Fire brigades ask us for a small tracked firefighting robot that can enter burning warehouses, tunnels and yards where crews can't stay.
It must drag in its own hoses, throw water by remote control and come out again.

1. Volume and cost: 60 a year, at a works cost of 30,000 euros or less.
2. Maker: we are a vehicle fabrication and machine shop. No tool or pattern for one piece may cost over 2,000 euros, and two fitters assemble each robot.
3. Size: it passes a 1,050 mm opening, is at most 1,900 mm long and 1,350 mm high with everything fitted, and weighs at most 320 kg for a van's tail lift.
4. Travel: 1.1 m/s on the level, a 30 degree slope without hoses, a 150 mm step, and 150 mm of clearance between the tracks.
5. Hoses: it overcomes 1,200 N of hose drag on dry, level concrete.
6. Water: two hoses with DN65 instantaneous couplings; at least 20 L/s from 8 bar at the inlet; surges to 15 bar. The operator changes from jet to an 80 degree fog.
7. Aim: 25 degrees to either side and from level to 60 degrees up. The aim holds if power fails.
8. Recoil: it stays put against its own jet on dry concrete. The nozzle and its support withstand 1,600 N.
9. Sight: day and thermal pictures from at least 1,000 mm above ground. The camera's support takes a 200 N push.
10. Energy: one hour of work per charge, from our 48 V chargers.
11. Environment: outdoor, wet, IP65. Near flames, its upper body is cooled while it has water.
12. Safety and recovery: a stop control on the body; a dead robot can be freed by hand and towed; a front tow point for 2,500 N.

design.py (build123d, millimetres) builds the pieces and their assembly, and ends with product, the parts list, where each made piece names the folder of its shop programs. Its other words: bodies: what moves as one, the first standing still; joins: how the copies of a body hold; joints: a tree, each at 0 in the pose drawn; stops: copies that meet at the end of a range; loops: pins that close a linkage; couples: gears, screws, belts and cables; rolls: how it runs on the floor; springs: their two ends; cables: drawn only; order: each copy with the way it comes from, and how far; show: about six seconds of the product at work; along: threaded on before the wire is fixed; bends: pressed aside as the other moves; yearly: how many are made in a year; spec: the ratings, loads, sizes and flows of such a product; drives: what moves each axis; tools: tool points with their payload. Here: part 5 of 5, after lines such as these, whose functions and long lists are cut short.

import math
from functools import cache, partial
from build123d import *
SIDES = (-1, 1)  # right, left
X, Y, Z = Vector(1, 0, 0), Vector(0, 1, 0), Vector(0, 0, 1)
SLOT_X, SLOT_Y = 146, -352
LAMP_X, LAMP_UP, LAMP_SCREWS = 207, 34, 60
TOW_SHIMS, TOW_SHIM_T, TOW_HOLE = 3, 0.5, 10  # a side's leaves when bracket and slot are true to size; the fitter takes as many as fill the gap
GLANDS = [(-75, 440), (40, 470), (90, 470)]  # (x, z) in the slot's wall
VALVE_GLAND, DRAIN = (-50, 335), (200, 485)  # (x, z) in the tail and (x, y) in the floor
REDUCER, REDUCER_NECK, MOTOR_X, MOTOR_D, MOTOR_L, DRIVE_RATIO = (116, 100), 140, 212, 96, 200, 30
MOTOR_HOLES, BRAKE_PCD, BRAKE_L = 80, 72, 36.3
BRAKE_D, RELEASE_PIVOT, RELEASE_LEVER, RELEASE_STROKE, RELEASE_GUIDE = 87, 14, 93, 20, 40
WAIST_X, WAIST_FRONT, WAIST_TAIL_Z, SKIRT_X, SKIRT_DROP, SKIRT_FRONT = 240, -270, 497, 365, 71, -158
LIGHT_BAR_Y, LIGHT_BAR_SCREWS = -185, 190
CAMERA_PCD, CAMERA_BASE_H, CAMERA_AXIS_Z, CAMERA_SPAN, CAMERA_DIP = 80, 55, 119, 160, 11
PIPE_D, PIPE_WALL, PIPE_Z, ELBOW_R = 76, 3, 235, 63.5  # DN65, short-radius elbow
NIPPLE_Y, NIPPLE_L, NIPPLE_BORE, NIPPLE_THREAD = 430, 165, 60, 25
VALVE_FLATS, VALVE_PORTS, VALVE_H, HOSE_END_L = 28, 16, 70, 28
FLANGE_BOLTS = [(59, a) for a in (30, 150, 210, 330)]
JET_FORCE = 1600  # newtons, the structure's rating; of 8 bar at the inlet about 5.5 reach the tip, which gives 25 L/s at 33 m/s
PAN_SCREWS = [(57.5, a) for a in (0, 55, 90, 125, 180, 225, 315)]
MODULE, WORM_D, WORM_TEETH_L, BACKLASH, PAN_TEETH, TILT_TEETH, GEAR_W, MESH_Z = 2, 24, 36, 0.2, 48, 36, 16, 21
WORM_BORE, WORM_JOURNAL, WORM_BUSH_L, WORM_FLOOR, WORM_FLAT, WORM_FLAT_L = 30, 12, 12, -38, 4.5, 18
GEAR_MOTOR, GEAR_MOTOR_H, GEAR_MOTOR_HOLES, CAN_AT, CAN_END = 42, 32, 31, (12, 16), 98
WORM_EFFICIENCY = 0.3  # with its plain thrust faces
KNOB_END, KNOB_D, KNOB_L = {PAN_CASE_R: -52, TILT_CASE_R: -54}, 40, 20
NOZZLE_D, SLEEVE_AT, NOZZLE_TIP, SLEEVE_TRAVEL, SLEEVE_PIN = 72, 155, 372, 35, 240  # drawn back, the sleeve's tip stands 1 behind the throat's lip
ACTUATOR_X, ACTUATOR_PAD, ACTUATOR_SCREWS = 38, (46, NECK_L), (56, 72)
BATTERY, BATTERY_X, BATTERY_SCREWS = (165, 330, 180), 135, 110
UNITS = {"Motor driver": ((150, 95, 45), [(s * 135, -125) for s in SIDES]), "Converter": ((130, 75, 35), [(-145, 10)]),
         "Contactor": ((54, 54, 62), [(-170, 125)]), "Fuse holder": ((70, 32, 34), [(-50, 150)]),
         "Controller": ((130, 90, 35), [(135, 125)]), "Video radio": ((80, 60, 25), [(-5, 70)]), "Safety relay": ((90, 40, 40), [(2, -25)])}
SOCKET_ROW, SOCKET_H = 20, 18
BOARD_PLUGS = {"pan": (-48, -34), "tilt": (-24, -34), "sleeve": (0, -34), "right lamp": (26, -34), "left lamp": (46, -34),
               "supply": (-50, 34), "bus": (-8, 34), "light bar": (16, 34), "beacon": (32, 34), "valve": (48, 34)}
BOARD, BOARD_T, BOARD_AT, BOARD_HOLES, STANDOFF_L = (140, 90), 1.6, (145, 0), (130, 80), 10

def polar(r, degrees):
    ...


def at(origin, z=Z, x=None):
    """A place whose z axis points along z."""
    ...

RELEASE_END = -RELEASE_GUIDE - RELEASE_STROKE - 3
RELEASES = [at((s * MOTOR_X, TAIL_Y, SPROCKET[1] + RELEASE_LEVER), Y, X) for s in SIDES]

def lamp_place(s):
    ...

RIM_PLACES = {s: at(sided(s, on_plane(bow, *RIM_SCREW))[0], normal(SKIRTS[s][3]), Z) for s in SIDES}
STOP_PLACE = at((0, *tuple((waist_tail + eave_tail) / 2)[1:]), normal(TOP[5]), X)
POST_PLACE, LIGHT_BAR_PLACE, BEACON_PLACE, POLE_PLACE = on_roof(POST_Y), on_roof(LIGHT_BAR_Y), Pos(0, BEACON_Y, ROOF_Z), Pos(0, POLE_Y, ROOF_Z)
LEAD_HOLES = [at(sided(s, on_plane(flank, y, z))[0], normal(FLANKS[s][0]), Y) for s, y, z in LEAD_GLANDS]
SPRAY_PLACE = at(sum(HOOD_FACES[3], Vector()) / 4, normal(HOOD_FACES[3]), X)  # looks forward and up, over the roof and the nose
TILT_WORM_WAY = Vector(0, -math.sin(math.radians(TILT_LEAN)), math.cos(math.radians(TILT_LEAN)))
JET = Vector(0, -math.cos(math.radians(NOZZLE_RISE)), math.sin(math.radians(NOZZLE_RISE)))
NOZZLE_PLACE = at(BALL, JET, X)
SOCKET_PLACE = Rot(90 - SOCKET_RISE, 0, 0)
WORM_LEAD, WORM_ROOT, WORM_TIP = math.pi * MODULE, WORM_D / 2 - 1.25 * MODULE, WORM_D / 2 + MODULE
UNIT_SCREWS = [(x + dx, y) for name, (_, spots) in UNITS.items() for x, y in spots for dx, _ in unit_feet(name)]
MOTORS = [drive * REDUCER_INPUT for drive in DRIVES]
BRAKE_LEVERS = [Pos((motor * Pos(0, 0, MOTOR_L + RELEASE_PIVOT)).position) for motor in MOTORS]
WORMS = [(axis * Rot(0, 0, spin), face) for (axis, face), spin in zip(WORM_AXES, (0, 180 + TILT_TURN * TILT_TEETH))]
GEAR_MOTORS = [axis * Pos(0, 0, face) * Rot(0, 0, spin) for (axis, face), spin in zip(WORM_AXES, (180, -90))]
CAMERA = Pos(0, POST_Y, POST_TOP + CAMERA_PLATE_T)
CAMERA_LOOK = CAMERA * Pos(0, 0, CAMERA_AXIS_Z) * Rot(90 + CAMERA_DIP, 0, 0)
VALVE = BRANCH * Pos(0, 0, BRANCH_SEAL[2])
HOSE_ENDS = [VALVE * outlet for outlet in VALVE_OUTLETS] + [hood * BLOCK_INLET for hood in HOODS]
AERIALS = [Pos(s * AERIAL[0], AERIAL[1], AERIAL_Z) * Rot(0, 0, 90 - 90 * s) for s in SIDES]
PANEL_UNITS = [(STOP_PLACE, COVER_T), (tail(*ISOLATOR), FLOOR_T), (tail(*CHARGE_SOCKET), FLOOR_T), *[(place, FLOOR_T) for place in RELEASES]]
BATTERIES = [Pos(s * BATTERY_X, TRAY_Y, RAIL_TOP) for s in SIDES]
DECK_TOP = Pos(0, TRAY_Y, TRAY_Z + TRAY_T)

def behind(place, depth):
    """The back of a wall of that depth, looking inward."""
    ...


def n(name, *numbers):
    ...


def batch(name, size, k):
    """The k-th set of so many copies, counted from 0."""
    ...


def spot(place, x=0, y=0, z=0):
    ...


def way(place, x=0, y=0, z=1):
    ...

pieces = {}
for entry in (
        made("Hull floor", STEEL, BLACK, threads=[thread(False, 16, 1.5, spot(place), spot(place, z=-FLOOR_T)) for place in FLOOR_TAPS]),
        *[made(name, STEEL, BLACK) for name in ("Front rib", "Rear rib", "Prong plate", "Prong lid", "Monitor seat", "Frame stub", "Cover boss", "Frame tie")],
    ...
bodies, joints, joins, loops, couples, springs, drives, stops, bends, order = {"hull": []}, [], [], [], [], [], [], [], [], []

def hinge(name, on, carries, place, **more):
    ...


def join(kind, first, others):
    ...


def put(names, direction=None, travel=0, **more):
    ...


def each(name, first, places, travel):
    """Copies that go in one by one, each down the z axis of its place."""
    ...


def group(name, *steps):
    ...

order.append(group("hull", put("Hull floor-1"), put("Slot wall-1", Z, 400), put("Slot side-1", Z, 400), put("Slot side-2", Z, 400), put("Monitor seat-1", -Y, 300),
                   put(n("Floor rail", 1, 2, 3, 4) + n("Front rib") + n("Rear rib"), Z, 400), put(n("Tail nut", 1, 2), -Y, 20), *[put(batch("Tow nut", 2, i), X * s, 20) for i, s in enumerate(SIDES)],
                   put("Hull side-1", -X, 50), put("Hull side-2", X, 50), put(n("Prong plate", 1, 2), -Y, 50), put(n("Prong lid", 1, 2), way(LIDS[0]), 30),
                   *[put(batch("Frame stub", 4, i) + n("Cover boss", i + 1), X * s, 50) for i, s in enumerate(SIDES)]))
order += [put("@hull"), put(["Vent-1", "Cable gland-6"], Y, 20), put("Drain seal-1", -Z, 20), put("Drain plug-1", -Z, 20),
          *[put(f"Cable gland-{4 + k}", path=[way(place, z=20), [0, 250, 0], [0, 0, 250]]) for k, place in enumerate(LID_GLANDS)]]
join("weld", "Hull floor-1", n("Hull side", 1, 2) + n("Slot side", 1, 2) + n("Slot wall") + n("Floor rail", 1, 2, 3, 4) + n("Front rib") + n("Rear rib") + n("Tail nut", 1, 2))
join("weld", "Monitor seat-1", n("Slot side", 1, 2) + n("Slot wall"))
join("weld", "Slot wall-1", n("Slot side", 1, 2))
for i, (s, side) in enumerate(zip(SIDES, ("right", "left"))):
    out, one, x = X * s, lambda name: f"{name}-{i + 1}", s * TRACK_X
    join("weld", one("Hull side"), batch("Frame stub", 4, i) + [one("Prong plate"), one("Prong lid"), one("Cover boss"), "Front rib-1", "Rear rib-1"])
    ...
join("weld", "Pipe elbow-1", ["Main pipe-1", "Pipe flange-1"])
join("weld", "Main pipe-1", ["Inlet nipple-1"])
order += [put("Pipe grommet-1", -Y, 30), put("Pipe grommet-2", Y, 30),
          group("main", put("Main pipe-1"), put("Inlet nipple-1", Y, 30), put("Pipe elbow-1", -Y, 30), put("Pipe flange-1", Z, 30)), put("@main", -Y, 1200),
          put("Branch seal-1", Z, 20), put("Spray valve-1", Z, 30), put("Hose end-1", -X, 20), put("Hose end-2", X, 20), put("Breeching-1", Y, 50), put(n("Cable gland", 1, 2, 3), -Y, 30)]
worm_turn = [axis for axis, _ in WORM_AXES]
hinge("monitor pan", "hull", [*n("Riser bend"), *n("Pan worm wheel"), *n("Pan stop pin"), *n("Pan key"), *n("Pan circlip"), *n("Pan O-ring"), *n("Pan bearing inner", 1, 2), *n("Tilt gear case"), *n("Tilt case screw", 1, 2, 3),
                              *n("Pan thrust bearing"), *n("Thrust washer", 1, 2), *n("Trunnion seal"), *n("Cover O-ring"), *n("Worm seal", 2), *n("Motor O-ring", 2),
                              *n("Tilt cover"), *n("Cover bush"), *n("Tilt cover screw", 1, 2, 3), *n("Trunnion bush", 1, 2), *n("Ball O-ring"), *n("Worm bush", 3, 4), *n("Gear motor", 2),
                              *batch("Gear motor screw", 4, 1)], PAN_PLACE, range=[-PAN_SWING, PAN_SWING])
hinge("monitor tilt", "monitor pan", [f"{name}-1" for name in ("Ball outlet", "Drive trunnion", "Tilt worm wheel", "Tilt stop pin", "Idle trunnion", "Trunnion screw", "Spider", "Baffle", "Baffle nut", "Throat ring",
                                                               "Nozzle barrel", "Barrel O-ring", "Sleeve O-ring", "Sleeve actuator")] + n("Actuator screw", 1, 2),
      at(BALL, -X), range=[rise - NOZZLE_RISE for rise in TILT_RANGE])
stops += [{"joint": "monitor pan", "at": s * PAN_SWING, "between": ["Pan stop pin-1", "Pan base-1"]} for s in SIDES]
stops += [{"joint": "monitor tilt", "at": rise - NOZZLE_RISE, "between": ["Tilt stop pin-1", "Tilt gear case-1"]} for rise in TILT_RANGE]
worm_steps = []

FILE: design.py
for i, (name, on, ratio) in enumerate((("Pan", "hull", -PAN_TEETH), ("Tilt", "monitor pan", TILT_TEETH))):
    axis, worm, motor, output = worm_turn[i], f"{name} worm-1", f"Gear motor-{i + 1}", f"Gear motor output-{i + 1}"
    knob, set_screw, bushes = f"Hand knob-{i + 1}", f"Knob set screw-{i + 1}", batch("Worm bush", 2, i)
    hinge(f"{name.lower()} worm", on, [worm, output, knob, set_screw], axis)
    couples.append({"follows": f"{name.lower()} worm", "drive": f"monitor {name.lower()}", "ratio": ratio, "between": [worm, f"{name} worm wheel-1"]})
    drives.append({"joint": f"monitor {name.lower()}", "by": [motor, output], "rated": round(4 * WORM_EFFICIENCY * abs(ratio)), "peak": round(5.5 * WORM_EFFICIENCY * abs(ratio)), "speed": 450 // abs(ratio)})
    join("press", f"{name} gear case-1", [*bushes, f"Worm seal-{i + 1}"])
    join("press", f"{name} worm wheel-1", n(f"{name} stop pin"))
    worm_steps.append([put(worm, way(axis), 150, lead=WORM_LEAD, at=spot(axis)), put(bushes[1], way(axis), 40), put(f"Motor O-ring-{i + 1}", way(axis), 30), put([motor, output], way(axis), 30),
                       put(batch("Gear motor screw", 4, i), way(axis), 50), put(f"Worm seal-{i + 1}", way(axis, z=-1), 35), put(knob, way(axis, z=-1), 30), put(set_screw, way(WORMS[i][0], 1, 0, 0), KNOB_D / 2 - WORM_FLAT + 1)])
bodies["nozzle sleeve"] = ["Nozzle sleeve-1", "Sleeve actuator rod-1", "Sleeve screw-1", "Blanking screw-1"]
joints.append({"name": "nozzle sleeve", "type": "slide", "on": "monitor tilt", "moves": "nozzle sleeve", "at": spot(NOZZLE_PLACE, z=SLEEVE_PIN), "axis": list(-JET), "range": [0, SLEEVE_TRAVEL]})
drives.append({"joint": "nozzle sleeve", "by": ["Sleeve actuator-1", "Sleeve actuator rod-1"], "rated": 300, "peak": 400, "speed": 5})
join("press", "Riser bend-1", n("Trunnion bush", 1, 2))
join("press", "Pan gear case-1", n("Pan bearing outer", 2) + n("Pan seal"))
join("press", "Tilt cover-1", n("Cover bush"))
join("press", "Tilt gear case-1", n("Trunnion seal"))
socket = way(SOCKET_PLACE)
order += [put("Flange gasket-1", Z, 250),
          group("monitor", put("Riser bend-1"),
                group("pan case", put("Pan gear case-1"), put("Worm bush-1", -X, 120), put(["Pan bearing outer-2", "Pan bearing inner-2"], Z, 30), put("Pan seal-1", Z, 20)), put("@pan case", -Z, 130),
                *[put(copy, -Z, 100) for copy in ("Thrust washer-2", "Pan thrust bearing-1", "Thrust washer-1")],
                put("Pan key-1", path=[[-5, 0, 0], [0, 0, -90]]), group("pan wheel", put("Pan worm wheel-1"), put("Pan stop pin-1", -Y, 20)), put("@pan wheel", -Z, 110),
                put(["Pan bearing outer-1", "Pan bearing inner-1"], -Z, 60), put("Pan circlip-1", -Z, 50),
                put("Pan O-ring-1", -Z, 30), put("Pan base-1", -Z, 70), put(batch("Pan case screw", len(PAN_SCREWS), 0), -Z, 80), *worm_steps[0],
                put("Ball O-ring-1", socket, 60), put("Ball outlet-1", socket, 100), put("Trunnion bush-1", -X, 30), put("Trunnion bush-2", X, 30),
                put("Idle trunnion-1", X, 30), put("Trunnion screw-1", X, 45), put("Drive trunnion-1", -X, 50),
                group("tilt case", put("Tilt gear case-1"), put("Worm bush-3", TILT_WORM_WAY, 100)), put("@tilt case", -X, 60), put(n("Tilt case screw", 1, 2, 3), -X, 70), put("Trunnion seal-1", -X, 50),
                group("tilt wheel", put("Tilt worm wheel-1"), put("Tilt stop pin-1", X, 20)), put("@tilt wheel", -X, 60),
                group("tilt cover", put("Tilt cover-1"), put("Cover bush-1", X, 20), put("Cover O-ring-1", X, 20)), put("@tilt cover", -X, 20), put(n("Tilt cover screw", 1, 2, 3), -X, 20), *worm_steps[1],
                group("baffle", put("Baffle-1"), put("Throat ring-1", -JET, 50), put("Spider-1", -JET, 30), put("Baffle nut-1", -JET, 20)),
                group("barrel", put("Nozzle barrel-1"), put("Barrel O-ring-1", -JET, 40), put("Sleeve O-ring-1", JET, 40), put("@baffle", JET, 60)), put("@barrel", JET, 60),
                put("Nozzle sleeve-1", JET, 220), put("Blanking screw-1", -X, 20),
                put(["Sleeve actuator-1", "Sleeve actuator rod-1"], X, 30), put(n("Actuator screw", 1, 2) + n("Sleeve screw"), X, 45)),
          put("@monitor", path=[[0, 0, 20], [0, -300, 0]]), *[put(f"Flange nut-{k + 1}", polar(1, a), 25) for k, (_, a) in enumerate(FLANGE_BOLTS)], put(n("Flange bolt", 1, 2, 3, 4), -Z, 120), put("Tow bracket-1", -Y, 150)]
for i, (s, side) in enumerate(zip(SIDES, ("Right", "Left"))):
    join("weld", f"{side} nose cap-1", n("Nose cheek", i + 1))
    order += [*[put(shim, -Y, 80) for shim in batch("Tow shim", TOW_SHIMS, i)], put(batch("Tow washer", 2, i), X * -s, 10), put(batch("Tow bolt", 2, i), X * -s, 30),
              group(f"{side} nose", put(f"{side} nose cap-1"), put(f"Nose cheek-{i + 1}", Y, 120), put([f"Nose lamp-{i + 1}", f"Nose lamp lens-{i + 1}"], way(lamp_place(s)), 20),
                    put(batch("Lamp screw", 2, i), way(lamp_place(s), z=-1), 20)), put(f"@{side} nose", -Y, 180), put(batch("Nose screw", 4, i), -Y, 20)]

# Electrics
order += [put(["Isolator-1", "Charge socket-1"], Y, 60), *[put(n("Release guide", k) + n("Release handle", k), Y, 70) for k in (1, 2)], put(n("Panel nut", 2, 3, 4, 5), -Y, 70),
          put(n("Battery", 1, 2), Z, 400), put(batch("Battery screw", 8, 0), Z, 350), put(batch("Tray post", 4, 0), Z, 350),
          group("tray", put("Equipment tray-1"), put([f"{name}-{k + 1}" for name, (_, spots) in UNITS.items() for k in range(len(spots))], Z, 30), put(batch("Unit screw", len(UNIT_SCREWS), 0), Z, 80),
                put(batch("Standoff", 4, 0), Z, 30), put("Monitor board-1", Z, 30), put(batch("Board screw", 4, 0), Z, 20)), put("@tray", Z, 150), put(batch("Tray screw", 4, 0), Z, 150)]

# The cover is TIG welded along its outside corners and ground flush; sealant goes under the post's foot and each fitting
for i, side in enumerate(("Right", "Left")):
    join("weld", f"{side} cover flank-1", ["Cover top-1", f"{side} skirt-1", "Cover deck-1", f"Aerial bracket-{i + 1}", "Roof beam-1"])
    join("weld", f"{side} skirt-1", ["Cover top-1", "Cover deck-1"])
join("weld", "Cover top-1", ["Cover deck-1", "Cover ledge-1", "Roof beam-1", *n("Spray hood", 1, 2)])
join("glue", "Cover seal-1", ["Cover deck-1", "Cover ledge-1", "Right skirt-1", "Left skirt-1"])
join("weld", "Camera post-1", ["Post foot-1", "Camera plate-1"])
hinge("camera pan", "hull", ["Camera head-1"], CAMERA)
hinge("camera tilt", "camera pan", ["Camera housings-1", *n("Camera window", 1, 2)], at(CAMERA_LOOK.position, -X), range=[CAMERA_DIP - 90, CAMERA_DIP + 90])
drives += [{"joint": "camera pan", "by": ["Camera base-1", "Camera head-1"], "rated": 4, "peak": 5, "speed": 40}, {"joint": "camera tilt", "by": ["Camera head-1", "Camera housings-1"], "rated": 4, "peak": 5, "speed": 20}]
roof, spray = way(POST_PLACE), way(SPRAY_PLACE)
order += [group("cover", put("Cover top-1"), put("Right cover flank-1", (-1, 0, 0.5), 40), put("Left cover flank-1", (1, 0, 0.5), 40), put("Cover deck-1", -Z, 40),
                put("Right skirt-1", -X, 40), put("Left skirt-1", X, 40), put(["Cover ledge-1", "Roof beam-1"], -Z, 100), put("Cover seal-1", -Z, 150),
                put(n("Spray hood", 1, 2), Z, 20), put("Aerial bracket-1", -X, 30), put("Aerial bracket-2", X, 30),
                put(n("Spray block", 1, 2), Y, 110), put(n("Spray head", 1, 2), spray, 20), put(n("Hose end", 3, 4), Y, 20),
                put(n("Whip aerial", 1, 2), Z, 20), *[put(f"Aerial nut-{i + 1}", path=[[0, 0, -42], [60 * s, 0, 0]]) for i, s in enumerate(SIDES)],
                *each("Lead gland", 1, [behind(place, 0) for place in LEAD_HOLES], 20), *each("Gland nut", 1, LEAD_HOLES, 8),
                put("Pole aerial-1", Z, 20), put(["Beacon base-1", "Beacon dome-1"], Z, 20), put(["Light bar-1", "Light bar lens-1"], roof, 20),
                put(n("Fitting screw", 1, 2), way(POST_PLACE, z=-1), 20), put(n("Fitting screw", 3, 4, 5, 6), -Z, 20),
                group("post", put("Post foot-1"), put("Camera post-1", Z, 20), put("Camera plate-1", Z, 20), put("Post grommet-1", way(POST_PLACE, z=-1), 20)), put("@post", roof, 20), put(batch("Post screw", 4, 0), way(POST_PLACE, z=-1), 20),
                put(["Camera base-1", "Camera head-1", "Camera housings-1", *n("Camera window", 1, 2)], Z, 20), put(batch("Camera screw", 4, 0), -Z, 20),
                put("Emergency stop button-1", way(STOP_PLACE), 60), put("Panel nut-1", way(STOP_PLACE, z=-1), 60)),
          put("@cover", Z, 300), *each("Cover washer", 1, RIM_PLACES.values(), 20), *each("Cover screw", 1, RIM_PLACES.values(), 20), put(n("Tail screw", 1, 2), Y, 20)]

cables = []


def bends_of(d, *points):
    """Stations along straight runs between the points, with a bend of 3.5 diameters' radius at each corner."""
    points = [Vector(*p) for p in points]
    stations = [(points[0], (points[1] - points[0]).normalized())]
    for before, corner, after in zip(points, points[1:], points[2:]):
        come, go = (corner - before).normalized(), (after - corner).normalized()
        leg = 3.5 * d * math.tan(math.radians(come.get_angle(go)) / 2)
        stations += [(corner - come * leg, come), (corner + go * leg, go)]
    return [["hull", list(p), list(w)] for p, w in [*stations, (points[-1], (points[-1] - points[-2]).normalized())]]


def lead(d, finish, *points, on=()):
    cables.append({"d": d, "finish": finish, "through": bends_of(d, *points) + [[body, list(p), list(w)] for body, p, w in on]})


def level(point, z):
    return Vector(*tuple(point)[:2], z)


def jumper(d, finish, start, z, end):
    lead(d, finish, start, level(start, z), level(end, z), end)


def socket_of(name, x, k=0):
    (_, wide, _), spots = UNITS[name]
    return spot(DECK_TOP, spots[k][0] + x, spots[k][1] - wide / 2 - SOCKET_ROW / 2, SOCKET_H)


def plug(name):
    return spot(DECK_TOP * Pos(*BOARD_AT), *BOARD_PLUGS[name], STANDOFF_L + BOARD_T)


# 48 V rail: two 25 Ah packs side by side, each with its own charge lead and 60 A slow fuse -> isolator -> contactor -> both motor drivers, 40 A rated and 80 A peak each, on 16 mm2 cores.
# Each driver feeds its motor (3 x 6 mm2), reads its Hall sensors and encoder, and lifts its 24 V brake through a contact of the safety relay.
# 24 V rail: isolator -> 15 A fuse -> converter, 15 A -> video radio and camera 2.2 A, controller 0.3 A -> its safety output -> monitor board 8 A.
# Stop: both contacts of the emergency stop button hold the safety relay in. When it drops, its contacts cut both brake coils, both drivers' enable lines,
# the contactor's coil and the controller's safety output, so the brakes close even while the coasting motors feed the drivers.
# The contact in each brake release handle goes to an input of the controller, which keeps the drivers off while a handle is out.
# Monitor board, on RS-485: three H-bridges, limited to 2.9 A, for the pan and tilt motors (2.1 A; their absolute encoders give two analogue voltages
# to the board's ADC inputs, and keep their place after hand cranking) and the sleeve actuator (0.6 A, potentiometer), each on one six-core lead;
# low-side switches for the nose lamps, the light bar, the beacon and the spray valve.
# Controller: CAN to both drivers, Ethernet to the video radio, coax to both whips. The camera takes power, commands and video through one lead in its post.
# The leads to the cover are cut 400 longer than drawn, so that it can be lifted and unplugged
# The spray's valve and hoses lie outside, up the tail, so that no water joint is in the hull
PLUS, MINUS, SHEATH, HOSE = "red plastic", "black plastic", "black rubber", "stainless steel"
driver, contactor, fuse, converter, controller, radio, relay = (partial(socket_of, name) for name in ("Motor driver", "Contactor", "Fuse holder", "Converter", "Controller", "Video radio", "Safety relay"))
for i, (s, battery, motor) in enumerate(zip(SIDES, BATTERIES, MOTORS)):
    for x, finish, z, end in ((-13 * s, PLUS, 465, fuse(25 * s)), (13 * s, MINUS, 515, driver(58 * s, i))):
        pole = Vector(spot(battery, x, BATTERY[1] / 2 + 16, BATTERY[2] - 35))
        lead(9, finish, pole, pole + Y * 50, level(pole + Y * 50, z), level(end, z), end)
    jumper(9, PLUS, contactor(-9 + 10 * i), 478 + 12 * i, driver(-45 * s, i))
    for d, start, z, along, rim in ((10, driver(45 * s, i), 505, MOTOR_L - 45, Z * (MOTOR_D / 2 - 1)), (6, driver(30 * s, i), 490, MOTOR_L - 15, Z * (MOTOR_D / 2 - 1)),
                                    (5, relay(39 * s), 545, MOTOR_L + BRAKE_L - 5, (Z - X * s).normalized() * BRAKE_D / 2)):  # phases, encoder, brake
        jumper(d, SHEATH, start, z, Vector(spot(motor, z=along)) + rim)
    side = ("right", "left")[i]
    cables.append({"d": 2, "finish": "stainless steel", "through": [[f"{side} brake lever", spot(BRAKE_LEVERS[i], 0, 4, RELEASE_LEVER), list(Y)], [f"{side} brake release", spot(RELEASES[i], z=RELEASE_END), list(Y)]]})
    jumper(4, SHEATH, controller(24 + 3 * s), 535 - 85 * i, Vector(spot(RELEASES[i], z=10 - RELEASE_GUIDE)) + Z * 10)
    jumper(5, SHEATH, driver(18 * s, i), 466, relay(28 * s))  # brake output and enable line
    lamp, start = lamp_place(s), plug(("right lamp", "left lamp")[i])
    under = Vector(spot(lamp, z=-48))
    lead(5, SHEATH, start, level(start, 530), (s * 170, -240, 530), (s * LAMP_X, -400, under.Z), under, spot(lamp))
    stud, hole = Vector(spot(AERIALS[i], z=-12)), LEAD_HOLES[i]
    inside, outside = (Vector(spot(hole, z=z)) for z in (-60, (stud.X - hole.position.X) / way(hole)[0]))
    lead(4, SHEATH, controller(-60 + 8 * i), level(controller(-60 + 8 * i), 635), inside, outside, stud)  # it climbs from the gland, so that no drop runs to the controller
    outlet, inlet = (Vector(spot(HOSE_ENDS[k], z=HOSE_END_L)) for k in (i, 2 + i))
    rise = Vector(inlet.X, outlet.Y, outlet.Z)
    lead(8, HOSE, outlet, rise, level(rise, WAIST_TAIL_Z), inlet + Y * 30, inlet)
isolator, stop, charge = (Vector(spot(place, z=-deep)) for (place, _), deep in zip([PANEL_UNITS[k] for k in (1, 0, 2)], (50, 47, 30)))
for x, z, end in ((5, 480, fuse(0)), (-5, 500, contactor(-20))):
    pole = isolator + X * x
    lead(9, PLUS, pole, pole - Y * 45, level(pole - Y * 45, z), level(end, z), end)
for s, battery in zip(SIDES, BATTERIES):
    start, pole = charge + X * 4.5 * s, Vector(spot(battery, 0, BATTERY[1] / 2 + 16, BATTERY[2] - 35))
    lead(7, SHEATH, start, start - Y * 40, pole + Y * 80, pole)
jumper(9, MINUS, driver(66), 455, driver(-66, 1))
jumper(5, PLUS, contactor(11), 500, fuse(-12.5))
jumper(5, PLUS, fuse(12.5), 450, converter(-55))
jumper(5, MINUS, driver(-68), 460, converter(-43))
jumper(7, SHEATH, converter(25), 440, controller(-40))
jumper(7, SHEATH, controller(38), 455, plug("supply"))
jumper(5, SHEATH, converter(55), 435, radio(-30))
jumper(5, SHEATH, controller(8), 468, driver(-26, 1))
jumper(5, SHEATH, driver(-15, 1), 525, driver(15))
jumper(5, SHEATH, controller(55), 440, plug("bus"))
jumper(6, SHEATH, controller(-28), 470, radio(37))
jumper(5, SHEATH, relay(17), 510, controller(-15))
jumper(5, SHEATH, relay(-17), 520, contactor(21))
for x, end in ((4, relay(6)), (-4, relay(-6))):
    pole = stop + X * x
    back = pole - Vector(way(STOP_PLACE)) * 80
    lead(5, SHEATH, pole, back, level(end, back.Z), end)
jumper(9, SHEATH, radio(-10), 570, spot(CAMERA))
jumper(5, SHEATH, radio(10), 590, spot(POLE_PLACE))
jumper(5, SHEATH, plug("beacon"), 610, spot(BEACON_PLACE))
(x, z), coil = VALVE_GLAND, spot(VALVE, -14, 8)
lead(5, SHEATH, plug("valve"), level(plug("valve"), 480), (x, 470, 480), (x, 470, z), (x, coil[1], z), level(coil, z))
# The light bar's lead hangs in a drip loop on both sides of its gland; the inner one lies behind the tray
inside, outside = (Vector(spot(LEAD_HOLES[2], z=z)) for z in (-50, 26))
lead(6, SHEATH, plug("light bar"), level(plug("light bar"), 620), (20, inside.Y, 620), (-85, inside.Y, 535), inside, outside, (-246, 395, 592), (-222, 250, 722), (-160, 70, 732), (-112, 0, 699),
     (-140, -150, 681), (-140, LIGHT_BAR_Y, 712), (-109, LIGHT_BAR_Y, 712))
ways_out = [[plug(name), level(plug(name), 540), (x, -200, 540), (x, -290, z), (x, SLOT_Y - 26, z)] for name, (x, z) in zip(("pan", "tilt", "sleeve"), GLANDS)]
lead(7, SHEATH, *ways_out[0][:-1], (GLANDS[0][0], -402, GLANDS[0][1]), (GLANDS[0][0], -402, spot(GEAR_MOTORS[0], 0, *CAN_AT)[2] + 20.5))
lead(7, SHEATH, *ways_out[1], on=[("monitor pan", (62, -425, 570), Z), ("monitor pan", (62, -488, 622), -Y), ("monitor pan", spot(GEAR_MOTORS[1], CAN_END, *CAN_AT), -X)])
lead(7, SHEATH, *ways_out[2], on=[("monitor pan", (85, -490, 440), -Y), ("monitor tilt", spot(NOZZLE_PLACE, 100, 0, 55), JET), ("monitor tilt", spot(NOZZLE_PLACE, ACTUATOR_X + 30, 0, 90), -X)])

product = {
    "name": "Tracked firefighting robot",
    "yearly": 60,
    "pieces": pieces, "bodies": bodies, "joins": joins, "joints": joints, "stops": stops, "loops": loops, "couples": couples, "springs": springs, "bends": bends,
    "drives": drives, "cables": cables, "order": order,
    # The sprockets drive the tracks, and the road wheels run on the tracks, not on the floor
    "rolls": {"along": [0, -1, 0], "driven_by": "right front wheels",
              "wheels": [[f"{side} {name} wheels", f"Wheel-{8 * i + 2 * k + 2}"] for i, side in enumerate(("right", "left")) for k, name in enumerate(("front", "middle", "rear"))]},
    "tools": [{"on": "Nozzle sleeve-1", "at": spot(NOZZLE_PLACE, z=NOZZLE_TIP), "payload_kg": 0}],
    "show": [{"move": {"right sprocket": 210, "left sprocket": 210, "camera pan": 40}, "seconds": 1.5}, {"move": {"monitor tilt": 45, "camera tilt": 35, "camera pan": 0}, "seconds": 1.5}, {"light": True, "seconds": 0.3},
             {"move": {"monitor pan": -28, "camera pan": -28}, "seconds": 1}, {"move": {"monitor pan": 28, "camera pan": 28, "nozzle sleeve": SLEEVE_TRAVEL}, "seconds": 1.5},
             {"move": {"monitor pan": 0, "monitor tilt": 0, "camera pan": 0, "camera tilt": 0, "nozzle sleeve": 0}, "seconds": 1.2}],
    "spec": {"grams": 250000, "volts": 48, "watts": 1200, "run_hours": 1, "ip": 65, "use": "vehicle, outdoor, wet",
             "flows": [{"of": "water", "bar": 8, "in": spot(at((0, NIPPLE_Y + NIPPLE_L + 35, PIPE_Z), (0.6, 0.8, 0)), z=150), "out": spot(NOZZLE_PLACE, z=NOZZLE_TIP - 8)}],
             "loads": [{"on": "Nozzle barrel-1", "newtons": JET_FORCE, "way": list(-JET)}, {"on": "Tow bracket-1", "newtons": 2500, "way": list(-Y)},
                       {"on": "Camera head-1", "newtons": 200, "way": list(Y)}, {"in": "Riser bend-1", "bar": 15}]},
}
